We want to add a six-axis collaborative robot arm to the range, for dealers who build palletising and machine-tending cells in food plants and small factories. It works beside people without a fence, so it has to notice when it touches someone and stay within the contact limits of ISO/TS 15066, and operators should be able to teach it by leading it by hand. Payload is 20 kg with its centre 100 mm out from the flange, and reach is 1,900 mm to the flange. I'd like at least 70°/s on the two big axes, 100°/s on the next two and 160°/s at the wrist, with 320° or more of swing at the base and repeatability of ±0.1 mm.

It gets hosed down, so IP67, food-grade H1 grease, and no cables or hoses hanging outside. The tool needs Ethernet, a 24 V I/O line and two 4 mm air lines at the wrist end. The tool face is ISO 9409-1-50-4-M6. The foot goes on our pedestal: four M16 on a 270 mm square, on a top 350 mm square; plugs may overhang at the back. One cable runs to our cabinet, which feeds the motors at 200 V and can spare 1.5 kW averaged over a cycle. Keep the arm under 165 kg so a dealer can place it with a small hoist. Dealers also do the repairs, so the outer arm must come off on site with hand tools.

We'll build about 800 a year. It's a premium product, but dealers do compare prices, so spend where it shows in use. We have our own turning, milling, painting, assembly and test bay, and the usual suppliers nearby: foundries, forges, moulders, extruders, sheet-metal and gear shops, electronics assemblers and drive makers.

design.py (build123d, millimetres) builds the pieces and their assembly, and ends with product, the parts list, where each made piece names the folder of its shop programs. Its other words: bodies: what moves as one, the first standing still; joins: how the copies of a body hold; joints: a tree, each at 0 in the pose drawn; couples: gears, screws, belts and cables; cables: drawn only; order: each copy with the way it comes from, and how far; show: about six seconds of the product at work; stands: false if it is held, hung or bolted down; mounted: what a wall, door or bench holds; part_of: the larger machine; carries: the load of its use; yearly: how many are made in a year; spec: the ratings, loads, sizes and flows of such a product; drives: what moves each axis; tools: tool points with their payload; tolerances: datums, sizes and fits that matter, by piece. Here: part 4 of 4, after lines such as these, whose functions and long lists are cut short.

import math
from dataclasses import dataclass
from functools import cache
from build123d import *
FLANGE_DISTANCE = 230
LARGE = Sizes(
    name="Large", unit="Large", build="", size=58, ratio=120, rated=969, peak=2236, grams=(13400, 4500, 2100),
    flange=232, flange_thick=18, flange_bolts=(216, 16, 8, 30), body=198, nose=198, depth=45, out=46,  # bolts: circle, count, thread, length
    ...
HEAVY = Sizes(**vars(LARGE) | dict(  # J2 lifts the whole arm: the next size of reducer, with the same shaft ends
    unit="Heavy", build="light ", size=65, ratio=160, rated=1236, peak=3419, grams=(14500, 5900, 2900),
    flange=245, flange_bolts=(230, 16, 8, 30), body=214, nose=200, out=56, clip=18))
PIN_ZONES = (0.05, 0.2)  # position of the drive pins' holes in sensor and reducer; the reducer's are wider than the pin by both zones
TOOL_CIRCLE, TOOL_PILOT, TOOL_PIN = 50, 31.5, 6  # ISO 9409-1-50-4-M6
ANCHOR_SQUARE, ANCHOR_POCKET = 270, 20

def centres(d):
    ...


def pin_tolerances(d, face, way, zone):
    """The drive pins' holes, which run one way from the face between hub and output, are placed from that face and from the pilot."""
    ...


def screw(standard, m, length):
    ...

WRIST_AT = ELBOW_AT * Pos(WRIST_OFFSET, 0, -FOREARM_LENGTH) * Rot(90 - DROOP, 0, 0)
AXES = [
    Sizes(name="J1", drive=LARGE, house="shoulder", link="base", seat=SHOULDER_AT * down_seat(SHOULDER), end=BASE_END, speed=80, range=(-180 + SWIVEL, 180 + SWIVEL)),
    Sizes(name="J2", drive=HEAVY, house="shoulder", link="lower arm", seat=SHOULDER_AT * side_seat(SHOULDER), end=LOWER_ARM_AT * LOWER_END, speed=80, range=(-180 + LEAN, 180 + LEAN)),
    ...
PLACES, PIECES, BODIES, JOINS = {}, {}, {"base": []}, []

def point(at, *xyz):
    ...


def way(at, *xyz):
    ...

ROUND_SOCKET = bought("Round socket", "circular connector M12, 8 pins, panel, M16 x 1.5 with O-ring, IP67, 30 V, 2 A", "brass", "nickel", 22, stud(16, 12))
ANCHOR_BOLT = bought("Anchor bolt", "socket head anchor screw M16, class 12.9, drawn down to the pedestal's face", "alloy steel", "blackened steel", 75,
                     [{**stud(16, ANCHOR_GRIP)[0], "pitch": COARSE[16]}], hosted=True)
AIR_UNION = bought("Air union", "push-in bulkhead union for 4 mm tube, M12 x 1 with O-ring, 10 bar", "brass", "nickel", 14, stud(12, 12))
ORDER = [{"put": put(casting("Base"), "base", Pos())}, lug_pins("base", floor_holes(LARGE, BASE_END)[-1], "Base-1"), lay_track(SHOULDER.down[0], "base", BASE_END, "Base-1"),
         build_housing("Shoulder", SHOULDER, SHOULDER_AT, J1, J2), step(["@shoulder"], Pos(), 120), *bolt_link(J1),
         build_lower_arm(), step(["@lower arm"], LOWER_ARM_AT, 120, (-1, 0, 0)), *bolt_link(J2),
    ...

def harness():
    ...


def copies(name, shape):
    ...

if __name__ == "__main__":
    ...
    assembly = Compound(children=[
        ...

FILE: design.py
        *copies("Screw M6x25", screw("ISO4762", 6, 25)),  # Screw M6x25
        *copies("Screw M5x35", screw("ISO4762", 5, 35)),  # Screw M5x35
        *copies("Screw M5x16", screw("ISO4762", 5, 16)),  # Screw M5x16
        *copies("Screw M4x16", screw("ISO4762", 4, 16)),  # Screw M4x16
        *copies("Screw M3x16", screw("ISO4762", 3, 16)),  # Screw M3x16
        *copies("Screw M4x35", screw("ISO4762", 4, 35)),  # Screw M4x35
        *copies("Screw M5x25", screw("ISO4762", 5, 25)),  # Screw M5x25
        *copies("Screw M6x16", screw("ISO4762", 6, 16)),  # Screw M6x16
        *copies("Button screw M6x10", screw("ISO7380", 6, 10)),  # Button screw M6x10
        *copies("Screw M8x20", screw("ISO4762", 8, 20)),  # Screw M8x20
        *copies("Stainless button screw M4x8", screw("ISO7380", 4, 8)),  # Stainless button screw M4x8
        *copies("Stainless screw M5x12", screw("ISO4762", 5, 12)),  # Stainless screw M5x12
        *copies("Stainless screw M4x10", screw("ISO4762", 4, 10)),  # Stainless screw M4x10
        *copies("Stainless screw M6x14", screw("ISO4762", 6, 14)),  # Stainless screw M6x14
        *copies("Stainless screw M5x14", screw("ISO4762", 5, 14)),  # Stainless screw M5x14
        *copies("Screw M4x12", screw("ISO4762", 4, 12)),  # Screw M4x12
        *copies("Button screw M3x6", screw("ISO7380", 3, 6)),  # Button screw M3x6
        *copies("Stainless screw M4x12", screw("ISO4762", 4, 12)),  # Stainless screw M4x12
        *copies("Stainless button screw M4x10", screw("ISO7380", 4, 10)),  # Stainless button screw M4x10
        *copies("Stainless button screw M3x6", screw("ISO7380", 3, 6)),  # Stainless button screw M3x6
    ])

# With 20 kg 100 mm out from the flange, each in its worst pose: J2 holds 1,055 N m of a rated 1,236, J3 360 of 382, J4 100 of 178 and J5 71 of 84.
# J4's output bearing then takes a tilt of 284 N m, of 580 allowed. Full speed in 0.4 s asks half of J2's peak, and each brake holds over three times its load.
# A joint seal's lip presses with 0.04 N/mm, and drags with 0.5 N m at the wrist and 1.1 at the shoulder. No motor passes 5,900 rpm.
# J2's output against its peak of 3,419 N m, by friction of 0.15 alone: 12 M12 at an assured 39 kN hold 3,720 N m, and the four pins shear at 9,500; 16 M8 at 20 kN hold 3,940,
# and their washers press the casting with 233 MPa at the highest preload of 32 kN.
EFFICIENCY = 0.68  # strain wave and spur stage together
JOINTS, COUPLES, DRIVES = [], [], []
for j in AXES:
    d, axis, carried = j.drive, way(j.seat, 0, 0, 1), j in AXES[::2]  # at J1, J3 and J5 the housing turns on the link
    stage = d.teeth[0] / d.teeth[1]
    torque = d.torque * stage * d.ratio * EFFICIENCY
    JOINTS += [{"name": j.name, "type": "hinge", "on": j.link if carried else j.house, "moves": j.house if carried else j.link, "at": list(j.seat.position), "axis": axis, "range": list(j.range)},
               {"name": j.name + " input", "type": "hinge", "on": j.house, "moves": j.name + " input", "at": list(j.seat.position), "axis": axis},
               {"name": j.name + " rotor", "type": "hinge", "on": j.house, "moves": j.name + " rotor", "at": list(point(j.seat, 0, centres(d), -d.motor_face)), "axis": axis}]
    COUPLES += [{"follows": j.name + " input", "drive": j.name, "ratio": d.ratio if carried else -d.ratio, "between": [j.input, j.output], "unit": True},
                {"follows": j.name + " rotor", "drive": j.name + " input", "ratio": -stage, "between": [j.pinion, j.wheel]}]
    DRIVES.append({"joint": j.name, "by": [j.stator, j.rotor], "rated": round(min(d.rated, torque)), "peak": round(min(d.peak, 3 * torque)), "speed": j.speed, "brake": True})

product = {
    "name": "Six-axis collaborative robot arm",
    "yearly": 800,
    "pieces": PIECES,
    "bodies": BODIES,
    "joins": JOINS,
    "joints": JOINTS,
    "couples": COUPLES,
    "drives": DRIVES,
    "tolerances": {"Large torque sensor": pin_tolerances(LARGE, 0, 1, PIN_ZONES[0]),
                   **{f"{d.unit} flexspline and output": pin_tolerances(d, d.out, -1, PIN_ZONES[1]) for d in (LARGE, HEAVY)}},
    "tools": [{"on": "Tool flange-1", "at": list(point(WRIST_AT, 0, 0, -FLANGE_DISTANCE)), "payload_kg": 20}],
    # The amplifiers, the brake outputs and the safety unit are in the controller's cabinet; all rails are fused there, and each amplifier trips before its motor overheats.
    # The safety unit also watches the encoders' speeds, and holds the arm to 0.16 m/s while the cell's scanner reports anyone near.
    # The two-channel stop buttons take the power from the amplifiers and the brakes, which then close by their springs. All comes by the main connector's 70 contacts:
    #   200 V three-phase, one amplifier an axis: "power 1, 2" 9.2 A, 28 A peak, 4 x 1.5 mm2, on the 8 contacts of 40 A; "power 3" 4.4 A, 13 A peak, 4 x 0.75 mm2,
    #       "power 4" 2.5 A, 8 A peak, and "power 5, 6" 1.6 A, 5 A peak, 4 x 0.5 mm2, on 16 of the 20 contacts of 16 A. The fourth core earths the motor and its housing.
    #   Earth, 2.5 mm2: wires from the connector's two earth terminals to lugs on connector plate, base ("earth 1"), lower arm ("earth 2") and forearm ("earth 5"). The hand holds 24 V at most.
    #   24 V brakes, 0.3 to 0.5 A each, one output an axis: a pair in each power line, to the same keyed plug on the motor; 12 of the 17 contacts of 10 A.
    #   24 V panel, 0.05 A: "lamp" from an output and "restart" to an input of the safety unit; 4 more of those.
    #   5 V encoders, 0.1 A each: by the junction board, whose 3.6 V lithium cell keeps their turn counts for two years unpowered, and "encoder 1 to 6" to the plug on each encoder;
    #       14 of the 25 contacts of 4 A. Lost counts are set again at the zero marks.
    #   5 V torque sensors, two supplies of 0.15 A: "sensor A" and "sensor B" each run with an RS-485 pair from board to board, and each to its own channel of the safety unit;
    #       8 more of those contacts. Each pair has 120 ohms at both ends, in the safety unit and on J6's board, which also reads the three teach buttons.
    #   Screens, the last 3 contacts: the encoders' by a pin in each plug of the junction board, whose brass standoffs bond them to the earthed plate; each sensor channel's
    #       by a pin in every inlet and outlet, bonded to the link by the board's screws.
    # For the tool, socket to socket: "ethernet" (Category 6), "tool" (24 V, 2 A, and I/O), and two 4 mm air tubes.
    "cables": harness(),
    "order": ORDER,
    "show": [{"move": {"J2": -14, "J3": 8, "J5": 6}, "seconds": 1},
             {"move": {"J1": 25, "J2": 25, "J3": 10, "J5": -35, "J6": 110}, "seconds": 1.2},
             {"move": {"J1": 85, "J2": -12, "J3": 25, "J5": -13, "J6": -110}, "seconds": 1.6},
             {"move": {"J1": 35, "J2": 30, "J3": 30, "J4": 80, "J5": 60, "J6": 0}, "seconds": 1.3},
             {"move": {"J1": 0, "J2": 0, "J3": 0, "J4": 0, "J5": 0, "J6": 0}, "seconds": 1.3}],
    "stands": False,
    "part_of": "robot cell, on whose pedestal it is bolted",
    "mounted": ["Base-1"],  # the four anchor bolts hold it; their threads in the pedestal aren't drawn
    "carries": [{"on": ["Tool flange-1"], "newtons": 196}],
    "spec": {"grams": 140000, "volts": 200, "watts": 1500, "ip": 67, "mates": [["Tool flange-1", f"PCD {TOOL_CIRCLE}"], ["Base-1", f"holes {ANCHOR_SQUARE}"]]},
}
